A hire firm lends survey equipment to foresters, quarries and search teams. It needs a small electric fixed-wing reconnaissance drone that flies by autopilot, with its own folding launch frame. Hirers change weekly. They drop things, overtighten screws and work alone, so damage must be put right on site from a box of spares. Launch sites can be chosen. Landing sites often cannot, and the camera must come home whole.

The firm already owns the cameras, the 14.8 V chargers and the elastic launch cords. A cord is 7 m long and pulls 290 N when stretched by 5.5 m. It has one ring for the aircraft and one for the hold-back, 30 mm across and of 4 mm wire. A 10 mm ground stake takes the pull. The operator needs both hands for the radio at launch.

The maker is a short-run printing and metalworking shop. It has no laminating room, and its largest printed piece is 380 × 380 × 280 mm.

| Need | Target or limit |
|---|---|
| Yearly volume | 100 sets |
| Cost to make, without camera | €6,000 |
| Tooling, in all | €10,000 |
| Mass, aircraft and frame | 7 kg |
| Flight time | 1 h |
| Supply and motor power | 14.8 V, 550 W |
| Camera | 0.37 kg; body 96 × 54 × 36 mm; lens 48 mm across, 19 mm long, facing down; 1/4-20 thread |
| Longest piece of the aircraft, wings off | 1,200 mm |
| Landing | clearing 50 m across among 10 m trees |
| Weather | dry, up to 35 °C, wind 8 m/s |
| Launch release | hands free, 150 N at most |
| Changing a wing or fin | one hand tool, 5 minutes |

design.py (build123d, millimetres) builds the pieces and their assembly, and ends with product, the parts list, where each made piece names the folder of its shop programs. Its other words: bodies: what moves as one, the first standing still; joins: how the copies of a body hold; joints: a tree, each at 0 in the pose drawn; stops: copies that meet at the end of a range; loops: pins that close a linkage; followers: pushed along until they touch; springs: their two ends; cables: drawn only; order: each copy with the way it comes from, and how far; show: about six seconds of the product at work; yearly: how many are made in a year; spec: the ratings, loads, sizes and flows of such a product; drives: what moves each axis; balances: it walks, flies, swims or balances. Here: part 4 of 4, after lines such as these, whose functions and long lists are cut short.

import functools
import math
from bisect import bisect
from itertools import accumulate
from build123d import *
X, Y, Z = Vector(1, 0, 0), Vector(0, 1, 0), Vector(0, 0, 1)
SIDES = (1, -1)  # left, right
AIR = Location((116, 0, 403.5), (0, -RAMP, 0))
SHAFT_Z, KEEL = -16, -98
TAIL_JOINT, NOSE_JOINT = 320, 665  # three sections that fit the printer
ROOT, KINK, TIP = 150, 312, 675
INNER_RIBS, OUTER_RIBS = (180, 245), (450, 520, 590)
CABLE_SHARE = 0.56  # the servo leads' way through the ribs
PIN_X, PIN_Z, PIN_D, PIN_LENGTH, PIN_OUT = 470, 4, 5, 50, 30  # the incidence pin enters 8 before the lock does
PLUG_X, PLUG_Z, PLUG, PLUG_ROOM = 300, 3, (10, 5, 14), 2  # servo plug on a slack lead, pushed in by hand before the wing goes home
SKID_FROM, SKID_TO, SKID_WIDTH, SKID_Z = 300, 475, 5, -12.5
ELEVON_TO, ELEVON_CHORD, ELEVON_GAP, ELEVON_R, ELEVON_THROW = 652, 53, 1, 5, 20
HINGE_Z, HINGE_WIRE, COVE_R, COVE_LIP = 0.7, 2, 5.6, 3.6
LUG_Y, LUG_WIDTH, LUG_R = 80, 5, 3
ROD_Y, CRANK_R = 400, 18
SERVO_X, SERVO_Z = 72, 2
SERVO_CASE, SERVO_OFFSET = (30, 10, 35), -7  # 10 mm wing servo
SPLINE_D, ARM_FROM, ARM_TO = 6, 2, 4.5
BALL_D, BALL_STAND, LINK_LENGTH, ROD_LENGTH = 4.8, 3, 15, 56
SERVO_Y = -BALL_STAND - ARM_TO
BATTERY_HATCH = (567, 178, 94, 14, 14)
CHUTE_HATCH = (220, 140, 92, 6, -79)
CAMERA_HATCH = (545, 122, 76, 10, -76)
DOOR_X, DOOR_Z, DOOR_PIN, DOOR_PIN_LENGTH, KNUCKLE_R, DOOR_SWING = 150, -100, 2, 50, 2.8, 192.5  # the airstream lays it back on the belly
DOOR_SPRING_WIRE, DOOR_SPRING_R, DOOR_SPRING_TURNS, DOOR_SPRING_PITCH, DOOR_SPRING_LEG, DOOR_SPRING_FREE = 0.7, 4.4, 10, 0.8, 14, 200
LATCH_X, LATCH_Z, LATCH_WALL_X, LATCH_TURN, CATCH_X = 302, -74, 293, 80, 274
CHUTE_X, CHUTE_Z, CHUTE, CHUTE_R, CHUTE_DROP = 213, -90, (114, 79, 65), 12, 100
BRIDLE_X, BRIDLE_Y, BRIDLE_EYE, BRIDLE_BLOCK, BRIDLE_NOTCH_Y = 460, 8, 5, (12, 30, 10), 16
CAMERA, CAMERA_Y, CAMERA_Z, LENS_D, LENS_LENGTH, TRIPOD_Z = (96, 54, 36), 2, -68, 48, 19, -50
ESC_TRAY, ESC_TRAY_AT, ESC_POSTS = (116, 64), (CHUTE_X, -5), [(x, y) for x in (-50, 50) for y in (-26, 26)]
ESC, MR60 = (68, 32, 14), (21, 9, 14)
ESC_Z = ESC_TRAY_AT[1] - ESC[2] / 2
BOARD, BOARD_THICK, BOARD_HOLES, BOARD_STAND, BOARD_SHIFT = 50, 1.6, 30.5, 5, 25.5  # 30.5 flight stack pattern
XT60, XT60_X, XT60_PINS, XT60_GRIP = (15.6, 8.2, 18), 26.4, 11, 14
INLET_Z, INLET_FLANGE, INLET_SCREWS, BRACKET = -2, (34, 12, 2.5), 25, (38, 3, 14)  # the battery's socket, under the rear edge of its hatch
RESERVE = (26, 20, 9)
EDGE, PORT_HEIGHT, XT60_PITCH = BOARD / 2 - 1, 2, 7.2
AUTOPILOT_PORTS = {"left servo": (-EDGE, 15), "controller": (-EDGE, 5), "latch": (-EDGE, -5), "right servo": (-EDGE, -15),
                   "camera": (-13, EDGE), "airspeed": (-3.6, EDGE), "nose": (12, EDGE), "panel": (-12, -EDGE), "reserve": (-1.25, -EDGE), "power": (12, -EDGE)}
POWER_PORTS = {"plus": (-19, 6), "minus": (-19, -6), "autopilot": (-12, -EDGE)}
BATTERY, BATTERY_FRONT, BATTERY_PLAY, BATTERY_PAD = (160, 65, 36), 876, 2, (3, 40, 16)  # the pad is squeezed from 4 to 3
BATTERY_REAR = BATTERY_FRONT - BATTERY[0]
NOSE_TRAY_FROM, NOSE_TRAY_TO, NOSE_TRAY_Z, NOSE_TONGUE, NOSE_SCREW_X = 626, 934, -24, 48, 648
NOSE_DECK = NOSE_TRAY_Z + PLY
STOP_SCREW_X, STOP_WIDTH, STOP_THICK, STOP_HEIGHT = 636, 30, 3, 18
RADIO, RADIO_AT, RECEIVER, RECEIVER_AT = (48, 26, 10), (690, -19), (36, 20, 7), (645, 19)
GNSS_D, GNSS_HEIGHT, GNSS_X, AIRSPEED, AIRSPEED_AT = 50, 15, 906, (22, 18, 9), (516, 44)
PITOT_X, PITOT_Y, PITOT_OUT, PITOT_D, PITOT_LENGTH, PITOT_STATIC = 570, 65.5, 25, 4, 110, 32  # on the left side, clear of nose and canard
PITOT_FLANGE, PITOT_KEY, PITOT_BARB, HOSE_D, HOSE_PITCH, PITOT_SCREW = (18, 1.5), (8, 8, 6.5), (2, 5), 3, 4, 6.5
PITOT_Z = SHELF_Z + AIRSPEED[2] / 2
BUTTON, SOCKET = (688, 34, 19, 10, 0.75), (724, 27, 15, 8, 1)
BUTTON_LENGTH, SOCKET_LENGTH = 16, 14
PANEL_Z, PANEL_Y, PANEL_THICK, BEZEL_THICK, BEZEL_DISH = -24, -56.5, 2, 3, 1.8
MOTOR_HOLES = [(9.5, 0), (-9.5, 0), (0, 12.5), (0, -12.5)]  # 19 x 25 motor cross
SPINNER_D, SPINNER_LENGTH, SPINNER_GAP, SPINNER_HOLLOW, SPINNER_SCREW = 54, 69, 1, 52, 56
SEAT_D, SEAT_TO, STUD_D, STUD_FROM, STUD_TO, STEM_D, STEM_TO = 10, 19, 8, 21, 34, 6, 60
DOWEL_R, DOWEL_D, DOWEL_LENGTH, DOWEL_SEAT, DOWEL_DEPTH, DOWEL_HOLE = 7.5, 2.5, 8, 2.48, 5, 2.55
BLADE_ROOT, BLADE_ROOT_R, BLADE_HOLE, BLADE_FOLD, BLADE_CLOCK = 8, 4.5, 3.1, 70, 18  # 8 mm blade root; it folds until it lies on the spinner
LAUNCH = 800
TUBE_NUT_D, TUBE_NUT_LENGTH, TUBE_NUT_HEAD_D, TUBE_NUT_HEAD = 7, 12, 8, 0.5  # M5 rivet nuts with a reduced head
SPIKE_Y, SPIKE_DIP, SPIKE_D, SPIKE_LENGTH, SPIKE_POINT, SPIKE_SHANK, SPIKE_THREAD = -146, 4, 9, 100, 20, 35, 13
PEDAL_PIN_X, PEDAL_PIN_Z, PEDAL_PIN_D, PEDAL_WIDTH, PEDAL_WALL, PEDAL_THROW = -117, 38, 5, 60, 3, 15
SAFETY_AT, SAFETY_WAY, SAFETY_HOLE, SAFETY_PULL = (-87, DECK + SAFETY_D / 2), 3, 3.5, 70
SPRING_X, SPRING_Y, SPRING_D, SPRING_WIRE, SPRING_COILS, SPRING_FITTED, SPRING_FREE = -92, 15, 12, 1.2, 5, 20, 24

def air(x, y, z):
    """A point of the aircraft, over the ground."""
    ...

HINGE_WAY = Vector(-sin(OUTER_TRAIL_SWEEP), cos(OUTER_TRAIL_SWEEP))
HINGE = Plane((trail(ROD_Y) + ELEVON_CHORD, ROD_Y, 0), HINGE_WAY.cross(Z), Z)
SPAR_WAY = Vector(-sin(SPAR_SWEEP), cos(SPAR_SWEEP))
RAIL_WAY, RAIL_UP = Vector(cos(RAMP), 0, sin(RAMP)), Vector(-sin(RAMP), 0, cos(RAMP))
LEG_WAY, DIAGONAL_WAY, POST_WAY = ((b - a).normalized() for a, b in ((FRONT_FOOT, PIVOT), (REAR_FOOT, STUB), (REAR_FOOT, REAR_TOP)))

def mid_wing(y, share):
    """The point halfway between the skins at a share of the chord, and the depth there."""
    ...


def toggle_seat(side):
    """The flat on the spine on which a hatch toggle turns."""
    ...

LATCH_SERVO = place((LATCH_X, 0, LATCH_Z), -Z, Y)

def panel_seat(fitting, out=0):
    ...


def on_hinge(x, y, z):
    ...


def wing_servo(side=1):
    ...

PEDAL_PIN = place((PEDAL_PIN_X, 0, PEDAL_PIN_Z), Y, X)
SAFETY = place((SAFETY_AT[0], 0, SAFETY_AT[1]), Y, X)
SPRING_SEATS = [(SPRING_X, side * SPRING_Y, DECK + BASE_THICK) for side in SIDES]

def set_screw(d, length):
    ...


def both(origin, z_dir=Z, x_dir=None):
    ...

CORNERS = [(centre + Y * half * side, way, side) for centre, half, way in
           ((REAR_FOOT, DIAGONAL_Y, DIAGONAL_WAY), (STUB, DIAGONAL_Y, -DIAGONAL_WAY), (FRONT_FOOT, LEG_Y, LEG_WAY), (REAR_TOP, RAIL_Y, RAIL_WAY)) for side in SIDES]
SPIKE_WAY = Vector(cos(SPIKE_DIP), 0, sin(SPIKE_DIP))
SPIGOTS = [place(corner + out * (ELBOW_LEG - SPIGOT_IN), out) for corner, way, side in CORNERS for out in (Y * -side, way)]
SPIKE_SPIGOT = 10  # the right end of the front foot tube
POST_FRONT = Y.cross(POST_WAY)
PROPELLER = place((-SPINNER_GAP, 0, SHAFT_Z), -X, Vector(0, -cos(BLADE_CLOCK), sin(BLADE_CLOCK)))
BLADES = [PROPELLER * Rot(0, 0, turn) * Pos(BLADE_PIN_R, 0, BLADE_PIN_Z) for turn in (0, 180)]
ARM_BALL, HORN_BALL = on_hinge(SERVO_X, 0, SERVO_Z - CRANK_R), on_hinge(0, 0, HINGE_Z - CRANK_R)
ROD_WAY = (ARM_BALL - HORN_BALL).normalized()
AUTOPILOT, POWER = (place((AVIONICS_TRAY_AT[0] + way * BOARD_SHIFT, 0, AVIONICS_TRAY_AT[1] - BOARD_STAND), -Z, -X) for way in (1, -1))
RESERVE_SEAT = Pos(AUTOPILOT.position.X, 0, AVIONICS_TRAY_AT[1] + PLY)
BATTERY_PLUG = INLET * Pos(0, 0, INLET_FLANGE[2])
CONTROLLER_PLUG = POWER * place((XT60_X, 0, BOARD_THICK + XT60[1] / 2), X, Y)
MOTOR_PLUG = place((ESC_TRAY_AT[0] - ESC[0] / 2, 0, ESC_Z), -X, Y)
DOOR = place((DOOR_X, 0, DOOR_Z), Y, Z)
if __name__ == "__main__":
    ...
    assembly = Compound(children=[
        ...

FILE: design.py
        *[AIR * PROPELLER * at * set_screw(3, 6) for at in both((0, STEM_D / 2 - 0.02 + 6, SPINNER_SCREW), Y)],  # Spinner screw
    ])


# ---------------------------------------------------------------- The product

def copies(name, *numbers):
    return [f"{name}-{k}" for k in numbers]


def span(name, first, last):
    return copies(name, *range(first, last + 1))


def tilt(way, side=1):
    """A direction of the aircraft, over the ground."""
    return RAIL_WAY * way.X + Y * way.Y * side + RAIL_UP * way.Z


def world(point, side=1):
    return air(point.X, point.Y * side, point.Z)


def put(names, way=None, travel=40, **more):
    return {"put": [names] if isinstance(names, str) else names, **({"from": way, "travel": travel} if way else {}), **more}


def put_both(name, way, travel=40, first=1):
    """The left copy, then the right one from the mirrored side."""
    return [put(f"{name}-{first + k}", Vector(way.X, way.Y * side, way.Z), travel) for k, side in enumerate(SIDES)]


def group(name, steps, way, travel):
    return [{"group": name, "steps": steps}, put("@" + name, way, travel)]


def made(material, finish, *names, **more):
    return {name: {"folder": name.lower().replace(" ", "_"), "material": material, "finish": finish, **more} for name in names}


def bought(what, *names, **more):
    return {name: {"bought": what, **more} for name in names}


def thread(male, d, pitch, start, end):
    return {"male": male, "d": d, "pitch": pitch, "from": start, "to": end}


GREY, BLACK, ALUMINIUM, STAINLESS = "#a6abaa paint", "#1c1d1c plastic", "aluminium 6061-T6", "stainless steel 304"
BRIGHT = {"material": STAINLESS, "finish": "stainless steel"}
MOTOR_NAME = "brushless outrunner motor 3542, 800 rpm/V, 14.8 V, 550 W, with two ball bearings"
SERVO_NAME = "10 mm wing servo 6 V, 0.55 N m, metal gears, ball bearings, potentiometer, with arm"
HANDS = (("Left", 1, 1), ("Right", 2, -1))  # name, copy, side
UP, DOWN, AHEAD, AFT = RAIL_UP, -RAIL_UP, RAIL_WAY, -RAIL_WAY


def handed(*names):
    return [f"{hand} {name}" for name in names for hand, _, _ in HANDS]


PIECES = {
    **made("PA12", GREY, "Tail section", "Centre section", "Nose section", "Battery hatch", "Avionics cover", "Camera cover", "Parachute hatch",
           *handed("inner wing", "outer wing", "elevon", "servo cover", "fin", "canard")),
    **made("PA12", BLACK, "Button bezel", "Socket bezel", "Rail rest", "Toe", "Saddle", "Saddle washer", "Pedal", "Pedal base", "Battery stop", "Parachute bay"),
    **made("acetal (POM)", "#f1efe6 plastic", "Tee clip", "Rail clip", "Collar"),
    **made("acetal (POM)", BLACK, "Toggle"),
    **made("phenolic laminate", BLACK, "Horn", "Firewall"),
    **made("plywood", "plywood", "Controller tray", "Avionics tray", "Nose tray"),
    **made("FR4", "green plastic", "Autopilot board", "Power board"),
    **made(ALUMINIUM, "#1e201d paint", "Rail", "Leg", "Diagonal", "Top tube", "Rear foot tube", "Front foot tube", "Stub", "Post"),
    **made(ALUMINIUM, "aluminium", "Elbow", "Spigot", "Spike spigot", "Canard rod", "Wing lock", "Hub", "Yoke"),
    **made(ALUMINIUM, "polished aluminium", "Spinner"),
    **made(STAINLESS, "stainless steel", "Finger", "Spike", "Fin fitting", "Tow hook", "Release hook", "Hinge wire"),
    **made(ALUMINIUM, "#4f4a3e paint", "Anchor strap"),
    **made(STAINLESS, "stainless steel", "Pedal spring"),
    **made("stainless spring steel 301", "stainless steel", "Hatch spring", flexible=True),
    **made("stainless spring steel 301", "stainless steel", "Safety pin"),
    **bought(MOTOR_NAME, "Motor stator", grams=75, finish="black paint", material="aluminium",
             threads=[thread(False, 3, 0.5, (x, y, 0), (x, y, -6)) for x, y in MOTOR_HOLES]),
    **bought(MOTOR_NAME, "Motor rotor", grams=65, finish="steel", material="steel"),
    **bought(SERVO_NAME, "Servo case", grams=25, finish="#b3261e paint", material="aluminium"),
    **bought(SERVO_NAME, "Servo arm", grams=3, finish="aluminium", material="aluminium", threads=[thread(False, 2, 0.4, (CRANK_R, 0, ARM_TO), (CRANK_R, 0, ARM_FROM))]),
    **bought("M2 ball link", "Link ball", grams=0.4, finish="brass", material="brass"),
    **bought("M2 ball link", "Link end", grams=0.4, finish=BLACK, material="PA6", threads=[thread(False, 2, 0.4, (LINK_LENGTH, 0, 0), (LINK_LENGTH - 9, 0, 0))]),
    # Each root bears 700 N at 9000 rpm: 18 MPa in shear, under a third of what breaks it.
    **bought("folding pusher propeller blade 11 x 7, glass-filled nylon, for 12000 rpm", "Blade", finish="#a9713a paint", material="PA6-GF30"),
    **bought("hardened blade bush 3 x 4 x 8.1", "Blade bush", finish="steel", material="steel"),
    **bought("steel spacer 5.1 x 8 x 4", "Hub spacer", finish="steel", material="steel"),
    **bought("carbon tube 16 x 14 x 600", "Wing joiner", grams=44, finish=BLACK, material="carbon fibre"),
    **bought("carbon tube 10 x 8 x 500", "Wing spar", grams=22, finish=BLACK, material="carbon fibre"),
    **bought("lithium polymer pack 4S 14.8 V 10 Ah 10C, 160 x 65 x 36, with 80 A fuse, protection board, thermistor and balance lead", "Battery", grams=820, finish="#24489c plastic"),
    **bought("brushless motor controller 60 A, 2 to 6 cells, with brake and MR60 socket", "Motor controller", grams=55, finish="#b3261e plastic"),
    **bought("mapping camera 24 MP with 20 mm lens and trigger port", "Camera", grams=370, finish=BLACK,
             threads=[thread(False, 6.35, 1.27, (0, CAMERA_Y - CAMERA[1] / 2, TRIPOD_Z - CAMERA_Z), (0, CAMERA_Y - CAMERA[1] / 2 + 7.5, TRIPOD_Z - CAMERA_Z))]),
    **bought("1/4-20 x 9 camera screw", "Camera screw", finish="steel", material="steel", threads=[thread(True, 6.35, 1.27, (0, 0, 0), (0, 0, -9))]),
    **bought("optical window 44 x 2", "Window", finish="clear", material="glass"),
    **bought("ultralight annular parachute 1.5 m, folded, with 2 kN aramid bridle", "Parachute", grams=180, finish="#e8641b plastic", material="fabric"),
    **bought("latex band 25 x 0.5 x 70, with an eye at each end", "Ejector band", finish="black rubber", material="rubber NR"),
    **bought("supercapacitor module 1 F 7.5 V with lead and plug", "Reserve capacitor", grams=8, finish=BLACK),
    **bought("pitot-static probe 4 x 110, angled, with two-hole flange and two barbs", "Pitot tube", grams=7, **BRIGHT),
    **bought("telemetry radio 900 MHz 5 V 1 W with wire aerial", "Telemetry radio", grams=18, finish=BLACK),
    **bought("radio control receiver 2.4 GHz 5 V 0.3 W", "Control receiver", grams=8, finish=BLACK),
    **bought("GNSS receiver with compass 5 V 0.4 W", "Satellite receiver", grams=32, finish=BLACK),
    **bought("differential pressure sensor module I2C 5 V", "Airspeed sensor", grams=4, finish="green plastic"),
    **bought("sealed latching push button M10, 24 V 0.1 A, with nut", "Arming button", grams=5, finish="stainless steel", threads=[thread(True, *BUTTON[3:], (0, 0, 0), (0, 0, -10))]),
    **bought("M8 four-pole panel socket, with nut", "Service socket", grams=5, finish="stainless steel", threads=[thread(True, *SOCKET[3:], (0, 0, 0), (0, 0, -10))]),
    **bought("panel nut M10 x 0.75", "Button nut", finish="steel", material="brass", threads=[thread(False, *BUTTON[3:], (0, 0, 0), (0, 0, 2))]),
    **bought("panel nut M8 x 1", "Socket nut", finish="steel", material="brass", threads=[thread(False, *SOCKET[3:], (0, 0, 0), (0, 0, 2))]),
    **bought("XT60 panel socket 60 A", "Battery socket", grams=5, finish="yellow plastic"),
    **bought("XT60 board socket 60 A", "Controller socket", grams=4, finish="yellow plastic"),
    **bought("XT60 plug 60 A", "Battery plug", "Controller plug", grams=4, finish="yellow plastic"),
    **bought("MR60 three-pole plug 60 A", "Motor plug", grams=5, finish="yellow plastic"),
    **bought("three-pole keyed servo socket 3 A", "Root socket", grams=1, finish=BLACK),
    **bought("three-pole keyed servo plug 3 A", "Root plug", grams=1, finish=BLACK),
    **bought("self-adhesive foam pad 40 x 16 x 4", "Battery pad", finish="black rubber", material="foam"),
    **bought("self-adhesive foam pad 130 x 40 x 8, faced with film", "Roof pad", finish="black rubber", material="foam"),
    **bought("hook-and-loop strap 16 x 150", "Controller strap", finish=BLACK, material="fabric", flexible=True),
    **bought("hook-and-loop strap 16 x 250, with buckle", "Camera strap", finish=BLACK, material="fabric", flexible=True),
    **bought("webbing loop 16 x 0.5 x 630", "Battery strap", finish="#b3261e plastic", material="fabric", flexible=True),
    **bought("knurled thumb screw DIN 464 M4 x 12", "Stop screw", **BRIGHT, threads=[thread(True, 4, 0.7, (0, 0, 0), (0, 0, -12))]),
    **bought("silicone damping spacer 3.2 x 6 x 5", "Damper", finish="blue rubber", material="silicone"),
    **bought("nylon spacer 3.2 x 6 x 5", "Board spacer", finish="white plastic", material="PA6"),
    **bought("nylon spacer 6.4 x 20 x 5", "Pivot spacer", finish=BLACK, material="PA6"),
    **bought("light wave spring washer 3.2 x 7 x 0.15, free height 1.2, 20 N at 0.5", "Toggle washer", finish="steel", material="spring steel", flexible=True),
    **bought("slotted spring pin ISO 8752 3 x 16", "Stop pin", finish="blackened steel", material="spring steel"),
    **bought("ribbed tube plug 25 x 1", "Tube cap", finish=BLACK, material="HDPE"),
    **bought("rivet nut M6", "Rivet nut", finish="zinc steel", material="steel", threads=[thread(False, 6, 1, (0, 0, -4), (0, 0, -14))]),
    **bought("rivet nut M5, reduced head", "Tube nut", finish="zinc steel", material="steel", threads=[thread(False, 5, 0.8, (0, 0, -4), (0, 0, -TUBE_NUT_LENGTH))]),
    **bought("ISO7380 M6x70", "Rail bolt", **BRIGHT), **bought("ISO7380 M6x50", "Crossing bolt", **BRIGHT), **bought("ISO7040 M6", "Frame nut"),
    **bought("ISO7089 M6", "Washer"), **bought("ISO7089 M8", "Hub washer"), **bought("ISO7040 M8", "Hub nut"),
    **bought("TAPPING 4.2x16", "Clip screw"), **bought("TAPPING 3.5x9.5", "Tee screw"),
    **bought("ISO7380 M5x30", "Collar screw", **BRIGHT), **bought("ISO7380 M5x12", "Saddle screw", **BRIGHT), **bought("ISO7380 M5x16", "Anchor screw", **BRIGHT),
    **bought("blind rivet 3.2 x 6", "Strap stud", "Post stud", finish="aluminium", material="aluminium"),
    **bought("TAPPING 2.2x6.5", "Bay screw", "Servo screw", "Canard screw", "Probe screw"),
    **bought("ISO7380 M4x10", "Base screw", "Lock screw"), **bought("ISO7380 M4x12", "Fin screw", **BRIGHT),
    **bought("ISO7380 M3x10", "Liner screw"), **bought("TAPPING 2.9x9.5", "Socket screw"),
    **bought("ISO7380 M3x8", "Toggle screw", "Tray screw", "Firewall screw", "Motor screw"),
    **bought("ISO7380 M3x12", "Hatch screw"), **bought("ISO7380 M3x14", "Cover screw"), **bought("ISO7380 M3x16", "Board screw"), **bought("ISO10642 M3x16", "Blade screw"),
    **bought("ISO10642 M3x8", "Sunk screw"), **bought("ISO4762 M2x8", "Arm screw"), **bought("ISO4762 M2x10", "Link screw"), **bought(f"ROD M2x{ROD_LENGTH}", "Pushrod"),
    **bought("ISO10511 M2", "Link nut"), **bought("ISO10511 M3", "Board nut"),
    **bought("ISO4026 M4x8", "Hub screw"), **bought("ISO4026 M3x6", "Spinner screw"),
    **bought("INSERT M3x5", "Insert M3"), **bought("INSERT M4x6", "Insert M4"),
    **bought(f"ISO2338 {PEDAL_PIN_D}x{PEDAL_WIDTH}", "Pedal pin"), **bought(f"ISO2338 {PIN_D}x{PIN_LENGTH}", "Incidence pin"),
    **bought(f"ISO2338 {DOOR_PIN}x{DOOR_PIN_LENGTH}", "Hatch pin"), **bought(f"ISO2338 {DOWEL_D}x{DOWEL_LENGTH}", "Hub dowel"),
}
PIECES["Spike"]["threads"] = [thread(True, 6, 1, (0, 0, SPIKE_THREAD - SPIKE_SHANK), (0, 0, -SPIKE_SHANK))]
PIECES["Hub"]["threads"] = [thread(True, STUD_D, 1.25, (0, 0, STUD_FROM), (0, 0, STUD_TO))]

TAIL_INSERTS, CENTRE_INSERTS = span("Insert M3", 1, 8), span("Insert M3", 9, 25)
NOSE_MODULES = ["Satellite receiver-1", "Telemetry radio-1", "Control receiver-1"]
CORNER_TUBES = [(f"{cross}-{k if cross == 'Stub' else 1}", f"{long}-{k}") for cross, long in
                (("Rear foot tube", "Diagonal"), ("Stub", "Diagonal"), ("Front foot tube", "Leg"), ("Top tube", "Rail")) for k in (1, 2)]
SPIGOT_NAMES = [*span("Spigot", 1, SPIKE_SPIGOT), "Spike spigot-1", *span("Spigot", SPIKE_SPIGOT + 1, len(SPIGOTS) - 1)]


def corner_steps(k):
    """From a cross tube round its elbow to the long tube; at the stubs, the other way."""
    _, way, side = CORNERS[k]
    cross, long = CORNER_TUBES[k]
    if cross.startswith("Stub"):
        return [put(SPIGOT_NAMES[2 * k + 1], -way, 50), put(f"Elbow-{k + 1}", -way), put(SPIGOT_NAMES[2 * k], Y * -side), put(cross, Y * -side, 50)]
    return [put(SPIGOT_NAMES[2 * k], Y * side, 50), put(f"Elbow-{k + 1}", Y * side), put(SPIGOT_NAMES[2 * k + 1], way), put(long, way, 50)]


def wing_steps(hand, k, side):
    out, spar, hinge = Y * side, tilt(SPAR_WAY, side), tilt(HINGE_WAY, side)
    return [
        put(f"{hand} inner wing-1"), put([f"Incidence pin-{k}", f"Wing lock-{k}"], -out),
        put(f"Wing spar-{k}", spar, 200),
        *group(f"{hand} panel", [put(f"{hand} outer wing-1"), put(span("Insert M4", 2 * k - 1, 2 * k), out, 10),
                                 *group(f"{hand} elevon", [put(f"{hand} elevon-1"), put(f"Horn-{k}", DOWN)], -tilt(HINGE.x_dir, side), 70)], spar, 360),
        put(f"Hinge wire-{k}", hinge, 380),
        *group(f"{hand} servo", [put(f"{hand} servo cover-1"), put([f"Servo case-{k}", f"Servo arm-{k}"], UP), put(span("Servo screw", 3 * k - 2, 3 * k), UP, 10)], DOWN, 40),
        put(span("Bay screw", 4 * k - 3, 4 * k), DOWN, 10),
        *group(f"{hand} pushrod", [put(f"Pushrod-{k}"), put([f"Link end-{k}", f"Link ball-{k}"], tilt(ROD_WAY, side), 12),
                                   put([f"Link end-{k + 2}", f"Link ball-{k + 2}"], -tilt(ROD_WAY, side), 12)], DOWN, 30),
        put([f"Arm screw-{k}", f"Link screw-{k}"], hinge, 12), put(f"Link nut-{k}", -hinge, 6),
        *group(f"{hand} fin", [put(f"{hand} fin-1"), put(span("Fin fitting", 2 * k - 1, 2 * k), out, 5)], out, 20),
        put(span("Fin screw", 2 * k - 1, 2 * k), out, 15)]


def axis_of(at):
    return tilt(at.z_axis.direction)


SPIN_Y = tilt(PROPELLER.y_axis.direction)
FRAME_ORDER = [
    put("Rear foot tube-1"), *(step for k in range(4) for step in corner_steps(k)),
    put(span("Tube nut", 1, 2), Z, 15), *put_both("Rivet nut", -Y, 20), *put_both("Strap stud", -Y, 10), put(span("Post stud", 1, 2), POST_WAY, 10),
    *(step for k, side in ((1, 1), (2, -1)) for step in
      group(f"rest {k}", [put(f"Rail rest-{k}"), put(f"Rail clip-{k}", UP, 20), put(f"Clip screw-{k}", DOWN, 20)], Y * -side, 60)),
    *put_both("Tube cap", -Y, 15),
    *group("pedal", [put("Anchor strap-1"), *group("pedal base", [put("Pedal base-1"), put(span("Insert M4", 5, 6), -Z, 10)], Z, 20),
                     put(span("Base screw", 1, 2), -Z, 15), put(span("Pedal spring", 1, 2), Z, 25),
                     *group("treadle", [put("Pedal-1"), put("Release hook-1", -Z)], Z, 50), put("Pedal pin-1", Y, 65), put("Stop pin-1", Y, 50)], Z, 30),
    put(span("Anchor screw", 1, 2), Z, 20), put("Safety pin-1", Y, SAFETY_PULL),
    *group("legs", [put("Front foot tube-1"), *corner_steps(4), *corner_steps(5), put(span("Toe", 1, 2), X, 20), put("Spike-1", -SPIKE_WAY), put("Frame nut-3", SPIKE_WAY, 15),
                    *put_both("Tube nut", Y, 15, 3), *put_both("Saddle", Y, 15), *put_both("Saddle screw", Y, 15)], -LEG_WAY, 300),
    *put_both("Washer", -Y, 10, 3), *put_both("Crossing bolt", -Y, 55),
    *(step for k in (1, 2) for step in
      group(f"post {k}", [put(f"Post-{k}"), put(f"Tee clip-{k}", -POST_WAY), put(f"Tee clip-{k + 2}", POST_WAY),
                          put(copies("Tee screw", k, k + 2), POST_FRONT, 12)], POST_WAY, 30)),
    *group("rails", [put("Top tube-1"), *corner_steps(6), *corner_steps(7), put(span("Tube nut", 5, 6), UP, 15), put(span("Collar", 1, 2), AHEAD, 560),
                     put(span("Tube cap", 3, 4), AHEAD, 15), put(span("Finger", 1, 2), UP, 10), put(span("Collar screw", 1, 2), UP, 30)], POST_WAY, 60),
    put(span("Pivot spacer", 1, 2), UP, 30), *put_both("Saddle washer", Y, 10), *put_both("Rail bolt", Y, 75),
    *put_both("Washer", -Y, 15), *put_both("Frame nut", -Y, 15)]

AIRCRAFT_ORDER = [
    put("Centre section-1"), put(span("Insert M3", 9, 12) + span("Insert M3", 18, 25), DOWN, 80), put([*span("Insert M3", 13, 15), "Insert M4-7"], UP, 70),
    *(put(f"Insert M3-{15 + k}", axis_of(toggle_seat(side)), 10) for _, k, side in HANDS), put("Tow hook-1", DOWN, 25),
    put("Pitot tube-1", Y, 20), put(span("Probe screw", 1, 2), Y, 10), put("Airspeed sensor-1", path=[UP * 10, -Y * 30, UP * 70]),
    *group("tail", [put("Tail section-1"), put(span("Insert M3", 1, 4), AFT, 15), put(span("Insert M3", 5, 8), DOWN, 80), *put_both("Root socket", Y, 20),
                    *group("motor", [put(["Motor stator-1", "Motor rotor-1"]), put("Firewall-1", AFT, 25), put(span("Motor screw", 1, 4), AFT, 12)], AFT, 55),
                    put(span("Firewall screw", 1, 4), AFT, 12),
                    *group("controller", [put("Controller tray-1"), put("Motor controller-1", DOWN, 20), put("Controller strap-1", in_place="wound")], DOWN, 110),
                    put(span("Tray screw", 1, 2), DOWN, 100), put("Motor plug-1", path=[AFT * 9, DOWN * 100]),
                    *group("bay", [put("Parachute bay-1"), put("Ejector band-1", in_place="tied")], DOWN, 100), put(span("Liner screw", 1, 2), DOWN, 100),
                    put("Parachute-1", DOWN, 80), put("Parachute hatch-1", DOWN, 40, turn={"at": world(DOOR.position), "axis": Y, "angle": 90}),
                    put("Hatch spring-1", DOWN, 20), put("Hatch pin-1", Y, 55),
                    put(["Servo case-3", "Servo arm-3"], path=[AHEAD * 15, UP * 10, AHEAD * 50]), put(span("Servo screw", 7, 9), AHEAD, 30)], AFT, 20),

    *group("avionics", [put("Avionics tray-1"), put(span("Damper", 1, 4) + span("Board spacer", 1, 4), DOWN, 10), put("Autopilot board-1", DOWN, 10),
                        *group("power", [put("Power board-1"), put("Controller socket-1", DOWN, 10)], DOWN, 10),
                        put(span("Board screw", 1, 8), DOWN, 20), put(span("Board nut", 1, 8), UP, 10), put("Reserve capacitor-1", UP, 15)], DOWN, 110),
    put(span("Tray screw", 3, 6), DOWN, 80), put("Controller plug-1", path=[AFT * 9, DOWN * 20, AHEAD * 60, DOWN * 60]),
    put("Battery socket-1", path=[AHEAD * 30, UP * 60]), put(span("Socket screw", 1, 2), AHEAD, 15),
    *group("nose", [put("Nose section-1"), put("Roof pad-1", path=[DOWN * 3, AFT * 220]), put(["Button bezel-1", "Socket bezel-1"], -Y, 10),
                    put(["Arming button-1", "Service socket-1"], -Y, 25), put(["Button nut-1", "Socket nut-1"], path=[Y * 50, AFT * 80]),
                    *group("radios", [put("Nose tray-1"), put(NOSE_MODULES[0], UP, 20), put(NOSE_MODULES[1:], DOWN, 20)], AFT, 280),
                    *(step for hand, k, side in HANDS for step in
                      group(f"{hand} canard panel", [put(f"{hand} canard-1"), put(f"Canard rod-{k}", Y * -side, 60)], Y * side, 40)),
                    put(span("Canard screw", 1, 2), DOWN, 10)], AHEAD, 50),
    put("Sunk screw-1", UP, 60),
    *group("camera", [put("Camera cover-1"), put("Window-1", UP, 20), put("Camera-1", UP, 60), put("Camera screw-1", -Y, 15),
                      put(span("Camera strap", 1, 2), in_place="wound")], DOWN, 80),
    put("Avionics cover-1", DOWN, 20), put(span("Cover screw", 1, 8), DOWN, 25),
    {"group": "battery", "steps": [put("Battery-1"), put("Battery strap-1", in_place="wound")]},
    put("@battery", path=[AFT * (BATTERY_FRONT - BATTERY[0] / 2 - BATTERY_HATCH[0]), UP * 70]), put("Battery plug-1", path=[AHEAD * 15, UP * 50]),
    {"group": "stop", "steps": [put("Battery stop-1"), put("Battery pad-1", AHEAD, 10)]}, put("@stop", path=[UP * 2, AFT * 80, UP * 70]), put("Stop screw-1", UP, 60),
    put("Battery hatch-1", UP, 30), put(span("Hatch screw", 1, 2), UP, 20),
    *(put(f"{name}-{k}", axis_of(toggle_seat(side)), 10) for name in ("Toggle", "Toggle washer", "Toggle screw") for _, k, side in HANDS),
    put("Wing joiner-1", Y, 460), *put_both("Root plug", Y, 15),
    *(step for hand, k, side in HANDS for step in group(f"{hand} wing", wing_steps(hand, k, side), Y * side, 160)),
    put(span("Lock screw", 1, 2), DOWN, 20),
    put("Hub spacer-1", AFT, 25), *group("hub", [put("Hub-1"), put("Hub dowel-1", AFT, 10)], AFT, 25), put("Hub screw-1", SPIN_Y, 15),
    *group("blades", [put("Yoke-1"), *(step for k in (1, 2) for step in group(f"blade {k}", [put(f"Blade-{k}"), put(f"Blade bush-{k}", SPIN_Y, 12)], AFT, 20)),
                      put("Blade screw-1", SPIN_Y, 25), put("Blade screw-2", -SPIN_Y, 25)], AFT, 45),
    put("Hub washer-1", AFT, 35), put("Hub nut-1", AFT, 35), put("Spinner-1", AFT, 55), put("Spinner screw-1", SPIN_Y, 25), put("Spinner screw-2", -SPIN_Y, 25)]


def named_in(steps):
    return [name for step in steps for name in (named_in(step["steps"]) if "group" in step else step["put"]) if name[0] != "@"]


MOVING = {
    "pedal": ["Pedal-1", "Release hook-1", "Pedal pin-1", "Stop pin-1"], "safety pin": ["Safety pin-1"],
    "propeller": ["Motor rotor-1", "Hub spacer-1", "Hub-1", "Hub screw-1", "Hub dowel-1", "Yoke-1", "Hub washer-1", "Hub nut-1", "Spinner-1",
                  *(name for piece in ("Blade screw", "Blade bush", "Spinner screw") for name in span(piece, 1, 2))],
    "blade 1": ["Blade-1"], "blade 2": ["Blade-2"], "latch": ["Servo arm-3"], "parachute hatch": ["Parachute hatch-1"], "parachute": ["Parachute-1"],
    **{f"{hand.lower()} {body}": names for hand, k, _ in HANDS for body, names in (
        ("servo arm", [f"Servo arm-{k}", f"Link ball-{k}", f"Arm screw-{k}"]), ("toggle", [f"Toggle-{k}"]),
        ("pushrod", [f"Pushrod-{k}", f"Link end-{k}", f"Link end-{k + 2}"]),
        ("elevon", [f"{hand} elevon-1", f"Horn-{k}", f"Link ball-{k + 2}", f"Link screw-{k}", f"Link nut-{k}"]))}}
AIRFRAME = [name for name in named_in(AIRCRAFT_ORDER) if not any(name in names for names in MOVING.values())]


def joined(how, piece, *others):
    return [[piece, other, how] for other in others]


JOINS = [
    *(join for k, tubes in enumerate(CORNER_TUBES) for n, name in enumerate(tubes) for join in joined("glue", SPIGOT_NAMES[2 * k + n], f"Elbow-{k + 1}", name)),
    *(join for hand, k, _ in HANDS for join in (
        [f"Tee clip-{k}", "Rear foot tube-1", "snap"], *joined("snap", f"Tee clip-{k + 2}", "Top tube-1", f"Elbow-{k + 6}", SPIGOT_NAMES[10 + 2 * k]),
        [f"Rail clip-{k}", f"Rail-{k}", "snap"], [f"Rail rest-{k}", f"Stub-{k}", "glue"], [f"Toe-{k}", "Front foot tube-1", "glue"], [f"Rivet nut-{k}", f"Diagonal-{k}", "crimp"],
        [f"Strap stud-{k}", f"Diagonal-{k}", "crimp"], [f"Post stud-{k}", "Rear foot tube-1", "crimp"],
        [f"Tube nut-{k}", "Rear foot tube-1", "crimp"], [f"Tube nut-{k + 2}", f"Leg-{k}", "crimp"], [f"Tube nut-{k + 4}", f"Rail-{k}", "crimp"],
        [f"Tube cap-{k}", f"Stub-{k}", "press"], [f"Tube cap-{k + 2}", f"Rail-{k}", "press"],
        *joined("glue", f"{hand} inner wing-1", f"{hand} outer wing-1", f"Wing spar-{k}", f"Incidence pin-{k}", f"Wing lock-{k}"),
        [f"{hand} outer wing-1", f"Wing spar-{k}", "glue"], *joined("press", f"{hand} outer wing-1", *span("Insert M4", 2 * k - 1, 2 * k)),
        [f"Horn-{k}", f"{hand} elevon-1", "glue"], *joined("glue", f"{hand} fin-1", *span("Fin fitting", 2 * k - 1, 2 * k)),
        [f"Canard rod-{k}", f"{hand} canard-1", "glue"],
        [f"Root socket-{k}", "Tail section-1", "glue"])),
    *joined("press", "Pedal base-1", *span("Insert M4", 5, 6)), *joined("glue", "Pedal-1", "Release hook-1", "Pedal pin-1"), ["Stop pin-1", "Release hook-1", "press"],
    *joined("press", "Tail section-1", *TAIL_INSERTS), *joined("press", "Centre section-1", *CENTRE_INSERTS, "Insert M4-7"),  # all inserts are knurled and melted in
    *joined("glue", "Centre section-1", "Tail section-1", "Nose section-1", "Tow hook-1"),
    *joined("glue", "Nose tray-1", *NOSE_MODULES), ["Airspeed sensor-1", "Centre section-1", "glue"],  # double-sided tape
    ["Reserve capacitor-1", "Avionics tray-1", "glue"], ["Battery pad-1", "Battery stop-1", "glue"], ["Roof pad-1", "Nose section-1", "glue"],
    *joined("tie", "Controller strap-1", "Motor controller-1", "Controller tray-1"), ["Battery strap-1", "Battery-1", "tie"],
    *(join for k in (1, 2) for join in joined("tie", f"Camera strap-{k}", "Camera-1", "Camera cover-1")), ["Ejector band-1", "Parachute bay-1", "tie"],
    ["Window-1", "Camera cover-1", "glue"], ["Hatch pin-1", "Tail section-1", "glue"],
    # The plugs' split contacts grip, and they are pulled out by hand
    ["Battery plug-1", "Battery socket-1", "press"], ["Controller plug-1", "Controller socket-1", "press"], ["Motor plug-1", "Motor controller-1", "press"],
    *([f"Root plug-{k}", f"Root socket-{k}", "press"] for k in (1, 2)),
    ["Controller socket-1", "Power board-1", "solder"], ["Hub dowel-1", "Hub-1", "press"]]
# Set screws, and blade, motor, firewall, arm, toggle, collar and crossing screws, go in with thread lock; the nylon link ends grip their pushrods.


def hinge(name, on, moves, at, axis, **more):
    return {"name": name, "type": "hinge", "on": on, "moves": moves, "at": at, "axis": axis, **more}


THROW = [-ELEVON_THROW, ELEVON_THROW]
# With its posts and rails unclipped the frame folds about its rail and crossing bolts; it stands here as one body
JOINTS = [
    {"name": "safety pin", "type": "slide", "on": "frame", "moves": "safety pin", "at": SAFETY.position, "axis": Y, "range": [0, SAFETY_PULL], "loose": True},
    hinge("pedal", "frame", "pedal", PEDAL_PIN.position, Y, range=[0, PEDAL_THROW], after={"safety pin": SAFETY_PULL}),
    {"name": "launch", "type": "slide", "on": "frame", "moves": "aircraft", "at": air(SKID_TO, 0, SKID_Z), "axis": AHEAD, "range": [0, LAUNCH], "comes_out": True, "lifts_off": True},
    hinge("propeller", "aircraft", "propeller", world(PROPELLER.position), AHEAD),  # clockwise from behind, as the blades are twisted
    # The blades hang free: spin opens them and the airstream folds them. On the ramp one that sags only leans on the top tube, which the launch
    # draws it away from; they trail past the stubs, and the motor starts beyond the frame.
    *(hinge(f"blade {k}", "propeller", f"blade {k}", world(at.position), -tilt(at.y_axis.direction), range=[0, BLADE_FOLD],
            after={"launch": LAUNCH / 4}, holds_by="load") for k, at in enumerate(BLADES, 1)),
    *(joint for hand, side in (("left", 1), ("right", -1)) for joint in (
        hinge(f"{hand} servo", "aircraft", f"{hand} servo arm", world(wing_servo().position, side), tilt(HINGE_WAY, side) * side, range=THROW),
        # Both ends of a pushrod are balls, which turn in one plane
        hinge(f"{hand} pushrod", f"{hand} servo arm", f"{hand} pushrod", world(ARM_BALL, side), tilt(HINGE_WAY, side) * side),
        hinge(f"{hand} elevon", "aircraft", f"{hand} elevon", world(on_hinge(0, LUG_Y, HINGE_Z), side), tilt(HINGE_WAY, side) * side, range=THROW))),
    *(hinge(f"{hand.lower()} toggle", "aircraft", f"{hand.lower()} toggle", world(toggle_seat(side).position), axis_of(toggle_seat(side)),
            holds_by=[f"Toggle washer-{k}", f"Toggle-{k}"]) for hand, k, side in HANDS),
    hinge("latch", "aircraft", "latch", world(LATCH_SERVO.position), UP, range=[0, LATCH_TURN]),  # the servo's own arm is the latch
    hinge("parachute hatch", "aircraft", "parachute hatch", world(DOOR.position), Y, range=[0, DOOR_SWING], after={"latch": LATCH_TURN},
          holds_by=["Servo arm-3", "Parachute hatch-1"]),
    # The pack lies on the shut hatch; the band throws it out behind the opening hatch, and the airstream takes it. It stays folded here
    {"name": "parachute", "type": "slide", "on": "aircraft", "moves": "parachute", "at": air(CHUTE_X, 0, CHUTE_HATCH[4]), "axis": DOWN, "range": [0, CHUTE_DROP],
     "comes_out": True}]


def cable(d, finish, *corners, side=1, cores=1, first="aircraft"):
    """A cable in the aircraft: straight from corner to corner, and round each from up to six diameters away, as its legs allow."""
    corners = [Vector(corner) for corner in corners]
    legs = [b - a for a, b in zip(corners, corners[1:])]
    room = [leg.length * (0.96 if k in (0, len(legs) - 1) else 0.48) for k, leg in enumerate(legs)]
    points = [(corners[0], legs[0])]
    for k, corner in enumerate(corners[1:-1]):
        reach = min(room[k], room[k + 1], 6 * d)
        points += [(corner - legs[k].normalized() * reach, legs[k]), (corner + legs[k + 1].normalized() * reach, legs[k + 1])]
    points.append((corners[-1], legs[-1]))
    return {"d": d, "finish": finish, "cores": cores,
            "through": [["aircraft" if k else first, world(point, side), tilt(way.normalized(), side)] for k, (point, way) in enumerate(points)]}


def port(name, shift=0):
    return (AUTOPILOT * Pos(*AUTOPILOT_PORTS[name], BOARD_THICK + PORT_HEIGHT)).position + X * shift


def power_pad(name):
    return (POWER * Pos(*POWER_PORTS[name])).position


def outboard(start, y):
    return Vector(start.X, y, start.Z)


RED, BLUE, DARK, GREY_LEAD = "red rubber", "blue rubber", "black rubber", "grey rubber"
HEAVY, LEAD = 4.5, 2  # 12 AWG silicone wire, and jacketed leads of 26 AWG
LEAD_Z, LOOP_X = -18, 456  # leads run aft over the avionics tray
ESC_FRONT = ESC_TRAY_AT[0] + ESC[0] / 2
BATTERY_LEAD_Z = NOSE_DECK + STOP_HEIGHT + 6
PLUG_BACK, INLET_BACK = BATTERY_PLUG.position + X * XT60_GRIP, BATTERY_PLUG.position - X * XT60[2]
FEED_BACK, PHASE_BACK = CONTROLLER_PLUG.position - X * XT60_GRIP, MOTOR_PLUG.position - X * MR60[2]
POWER_LINK = power_pad("autopilot") - Z * (BOARD_THICK + PORT_HEIGHT)
SERVO_LEAD = on_hinge(SERVO_X + 18, SERVO_Y - SERVO_CASE[2], SERVO_Z)
MODULE_Z, RESERVE_Z = NOSE_TRAY_Z - 4, RESERVE_SEAT.position.Z + RESERVE[2] / 2 - 1


def signal(*corners, side=1, cores=3):
    return cable(LEAD, GREY_LEAD, *corners, side=side, cores=cores)


def aft_lead(name, y, *end, side=1):
    """From the autopilot's front edge in a loop, which is its slack, and aft over the tray."""
    start = port(name)
    return signal(start, (LOOP_X, start.Y, start.Z), (LOOP_X, y, LEAD_Z), (TAIL_JOINT, y, LEAD_Z), *end, side=side)


def nose_lead(k, *end):
    """One of the three leads along the left wall, clear of the battery's way; each core has a pin of its own."""
    start, y = port("nose", 3 - 3 * k), 48 + 3 * k
    return signal(start, outboard(start, y), (440, y, start.Z), (480, y, LEAD_Z), (590, y - 4, LEAD_Z), *end, cores=(3, 6, 4)[k])


def panel_lead(k, fitting, length):
    """One of the two leads along the right wall."""
    start, y, back = port("panel", 3 * k - 1.5), 3 * k - 51, panel_seat(fitting, BEZEL_THICK - BEZEL_DISH - length).position
    inside, low = -35, PANEL_Z - 4 - 4 * k
    return signal(start, outboard(start, y), (590, y, start.Z), (615, y + 4, low), (645, inside, low), (back.X - 20, inside, low), (back.X, inside, back.Z), back, cores=2 + 2 * k)


def hose(z):
    """From a barb of the probe to a port of the airspeed sensor."""
    return cable(HOSE_D, "clear", (PITOT_X, PITOT_Y - PITOT_KEY[2] - PITOT_BARB[1], z), (PITOT_X, AIRSPEED_AT[1], z), (AIRSPEED_AT[0] + AIRSPEED[0] / 2, AIRSPEED_AT[1], z))


# Supply rails
#   14.8 V, 37 A rated and 50 A peak: battery with its 80 A fuse, XT60 under the hatch, shunts on the power board, XT60, motor controller (60 A), MR60, motor; all 12 AWG
#   6 V, 3 A: fused converter on the power board, three contacts of the power lead, autopilot; each elevon servo (1 A peak) behind its own resettable fuse
#   reserve, 5.4 V, 1 A: the 1 F capacitor, charged from 6 V through a diode and 22 ohms; it feeds the latch servo, and the 3.3 V rail if 5 V fails.
#     On a loss of supply the autopilot opens the latch at once: 0.4 C of the 1 C that is stored above 4.4 V
#   5 V, 1 A: fused converter on the power board, power lead, autopilot, nose modules and airspeed sensor (0.5 A); 3.3 V, 0.2 A on the autopilot
# Drivers and inputs, all on the autopilot
#   motor: pulse output through the arming gate, "controller" lead; the controller brakes the motor so that the blades fold
#   elevon servos: pulse outputs, "left servo" and "right servo" leads, through the plugs at the wing roots
#   latch servo: pulse output, "latch" lead;  camera: transistor output, "camera" lead; each exposure is logged in the 32 MB flash
#   satellite receiver, compass, radio, receiver: serial and I2C ports, the three "nose" leads;  airspeed sensor: I2C, "airspeed" lead
#   arming button: shuts the arming gate, which cuts the motor; it and the service socket are on the "panel" leads
#   battery voltage and current: analogue inputs, power lead
CABLES = [
    *(lead for name, colour, side in (("plus", RED, 1), ("minus", DARK, -1)) for pad, pole in [(power_pad(name), Y * side * XT60_PITCH / 2)] for lead in (
        cable(HEAVY, colour, (BATTERY_REAR, 12 * side, BATTERY_LEAD_Z), (STOP_SCREW_X - 30, 12 * side, BATTERY_LEAD_Z), PLUG_BACK + pole + X * 40, PLUG_BACK + pole),
        cable(HEAVY, colour, INLET_BACK + pole, (pad.X, pad.Y, INLET_Z), pad),
        cable(HEAVY, colour, FEED_BACK + pole, FEED_BACK + pole - X * 14, (FEED_BACK.X - 20, 5 * side, ESC_Z + 1), (ESC_FRONT + 30, 5 * side, ESC_Z), (ESC_FRONT, 5 * side, ESC_Z)))),
    *(cable(HEAVY, colour, PHASE_BACK + Y * y, (140, y, ESC_Z), (70, y, SHAFT_Z - 26), (19, y, SHAFT_Z - 26), (8, y, SHAFT_Z - 17))
      for y, colour in ((-5, RED), (0, BLUE), (5, DARK))),
    cable(LEAD + 1, GREY_LEAD, POWER_LINK, outboard(POWER_LINK, -40), outboard(port("power"), -40), port("power"), cores=10),
    signal(port("reserve"), outboard(port("reserve"), -43), (425, -43, RESERVE_Z), (425, -RESERVE[1] / 2, RESERVE_Z), cores=2),
    aft_lead("controller", 21, (ESC_FRONT + 20, 12, ESC_Z), (ESC_FRONT, 12, ESC_Z)),
    aft_lead("latch", -21, (LATCH_X, -18, LEAD_Z), (LATCH_X, -18, LATCH_Z + SERVO_CASE[2])),
    signal(port("camera"), outboard(port("camera"), 38), (450, 38, TRIPOD_Z), (CAMERA_HATCH[0], 38, TRIPOD_Z), (CAMERA_HATCH[0], CAMERA_Y + CAMERA[1] / 2, TRIPOD_Z)),
    signal(port("airspeed"), outboard(port("airspeed"), AIRSPEED_AT[1]), (AIRSPEED_AT[0] - AIRSPEED[0] / 2, AIRSPEED_AT[1], PITOT_Z), cores=4),
    *(lead for side in SIDES for lead in (
        aft_lead("left servo", 24, (PLUG_X, 34, LEAD_Z), (PLUG_X, 60, PLUG_Z), (PLUG_X, ROOT - PLUG[2], PLUG_Z), side=side),
        # The loop between the first two ribs lets the plug out by 50.
        signal((PLUG_X, ROOT + PLUG[2], PLUG_Z), (PLUG_X, 194, PLUG_Z), (250, 200, PLUG_Z), (250, 220, PLUG_Z), mid_wing(226, CABLE_SHARE)[0],
               *(mid_wing(y, CABLE_SHARE)[0] for y in (INNER_RIBS[1], KINK)), SERVO_LEAD - HINGE_WAY * 25, SERVO_LEAD, side=side))),
    nose_lead(0, (615, 40, MODULE_Z), (RECEIVER_AT[0], 38, MODULE_Z), (RECEIVER_AT[0], RECEIVER_AT[1] + RECEIVER[1] / 2, MODULE_Z)),
    nose_lead(1, (612, 44, -38), (660, 20, -38), (700, -3, -40), (725, -5, MODULE_Z), (GNSS_X, -5, MODULE_Z), (GNSS_X, -5, NOSE_DECK)),
    nose_lead(2, (606, 47, -46), (618, RADIO_AT[1], -46), (645, RADIO_AT[1], MODULE_Z), (RADIO_AT[0] - RADIO[0] / 2, RADIO_AT[1], MODULE_Z)),
    panel_lead(0, BUTTON, BUTTON_LENGTH), panel_lead(1, SOCKET, SOCKET_LENGTH),
    *(hose(PITOT_Z + side * HOSE_PITCH / 2) for side in SIDES),  # total and static pressure
    # The bridle is taped along the belly and looped through the anchor; it bears 600 N at 15 g, and hangs the aircraft on its back, 10 degrees from level.
    cable(LEAD, "yellow rubber", (CHUTE_X + CHUTE[0] / 2 - 4, BRIDLE_NOTCH_Y, CHUTE_Z + 6), (277, BRIDLE_NOTCH_Y, CHUTE_Z + 5), (286, BRIDLE_NOTCH_Y, KEEL - 1.5),
          (BRIDLE_X - 30, BRIDLE_NOTCH_Y, KEEL - 1.5), (BRIDLE_X, BRIDLE_Y, KEEL - 6), (BRIDLE_X, BRIDLE_Y, KEEL + BRIDLE_BLOCK[2] + 5),
          (BRIDLE_X, -BRIDLE_Y, KEEL + BRIDLE_BLOCK[2] + 5), (BRIDLE_X, -BRIDLE_Y, KEEL - 5), (BRIDLE_X - 10, BRIDLE_Y + 3, KEEL - 4.5), first="parachute")]

product = {
    "name": "Canard survey drone with launch frame",
    "yearly": 100,
    "pieces": PIECES,
    "bodies": {"frame": ["Rear foot tube-1"], "aircraft": AIRFRAME, **MOVING},
    "joins": JOINS,
    "joints": JOINTS,
    "loops": [{"between": [f"{hand} pushrod", f"{hand} elevon"], "at": world(HORN_BALL, side), "axis": tilt(HINGE_WAY, side)} for hand, side in (("left", 1), ("right", -1))],
    "stops": [{"joint": "launch", "at": 0, "between": ["Left inner wing-1", "Collar-1"]},
              *({"joint": "pedal", "at": end, "between": [piece, "Anchor strap-1"]} for end, piece in ((0, "Stop pin-1"), (PEDAL_THROW, "Pedal-1"))),
              {"joint": "parachute hatch", "at": DOOR_SWING, "between": ["Parachute hatch-1", "Tail section-1"]},
              {"joint": "parachute", "at": 0, "between": ["Parachute-1", "Ejector band-1"]},
              *({"joint": f"blade {k}", "at": 0, "between": [f"Blade-{k}", "Yoke-1"]} for k in (1, 2)),
              *({"joint": f"blade {k}", "at": BLADE_FOLD, "between": [f"Blade-{k}", "Spinner-1"]} for k in (1, 2))],
    "followers": [{"joint": "parachute", "between": ["Parachute-1", "Parachute hatch-1"], "toward": 1}],
    "springs": [*({"copy": f"Pedal spring-{k}", "from": ["frame", at], "to": ["pedal", Vector(at) + Z * SPRING_FITTED]} for k, at in enumerate(SPRING_SEATS, 1)),
                {"copy": "Hatch spring-1", "from": ["aircraft", air(DOOR_X - DOOR_SPRING_LEG, -4, DOOR_Z + DOOR_SPRING_R)],
                 "to": ["parachute hatch", air(DOOR_X + DOOR_SPRING_LEG, 4, DOOR_Z + DOOR_SPRING_R)]}],
    "drives": [{"joint": "propeller", "by": ["Motor stator-1", "Motor rotor-1"], "rated": 0.45, "peak": 0.6, "speed": 54000},
               *({"joint": joint, "by": [f"Servo case-{k}", f"Servo arm-{k}"], "rated": 0.35, "peak": 0.55, "speed": 400}
                 for k, joint in enumerate(("left servo", "right servo"), 1)),
               {"joint": "latch", "by": ["Servo case-3", "Servo arm-3"], "rated": 0.3, "peak": 0.5, "speed": 360}],  # at the reserve's 5.4 V
    "balances": True,  # it flies
    "cables": CABLES,
    "order": [*FRAME_ORDER, {"group": "aircraft", "steps": AIRCRAFT_ORDER}, put("@aircraft", path=[AHEAD * 40, UP * 300])],
    "show": [{"move": {"left servo": ELEVON_THROW, "right servo": -ELEVON_THROW}, "seconds": 0.6},
             {"move": {"left servo": -ELEVON_THROW, "right servo": ELEVON_THROW}, "seconds": 0.8},
             {"move": {"safety pin": SAFETY_PULL}, "seconds": 0.4},
             {"move": {"left servo": 10, "right servo": 10, "pedal": PEDAL_THROW}, "seconds": 0.6},
             {"move": {"launch": LAUNCH}, "seconds": 1},
             {"move": {"propeller": 1440, "left servo": 0, "right servo": 0, "pedal": 0}, "seconds": 1.6, "steady": True},
             {"move": {"blade 1": BLADE_FOLD, "blade 2": BLADE_FOLD, "latch": LATCH_TURN}, "seconds": 0.7},
             {"move": {"parachute hatch": DOOR_SWING}, "seconds": 0.9}],
    "spec": {"grams": 7000, "volts": 14.8, "watts": 550, "run_hours": 1,
             "loads": [{"on": "Tow hook-1", "newtons": 290, "way": AHEAD}, {"on": "Release hook-1", "newtons": 290, "way": X}, {"joint": "pedal", "newtons": 150}]},
}
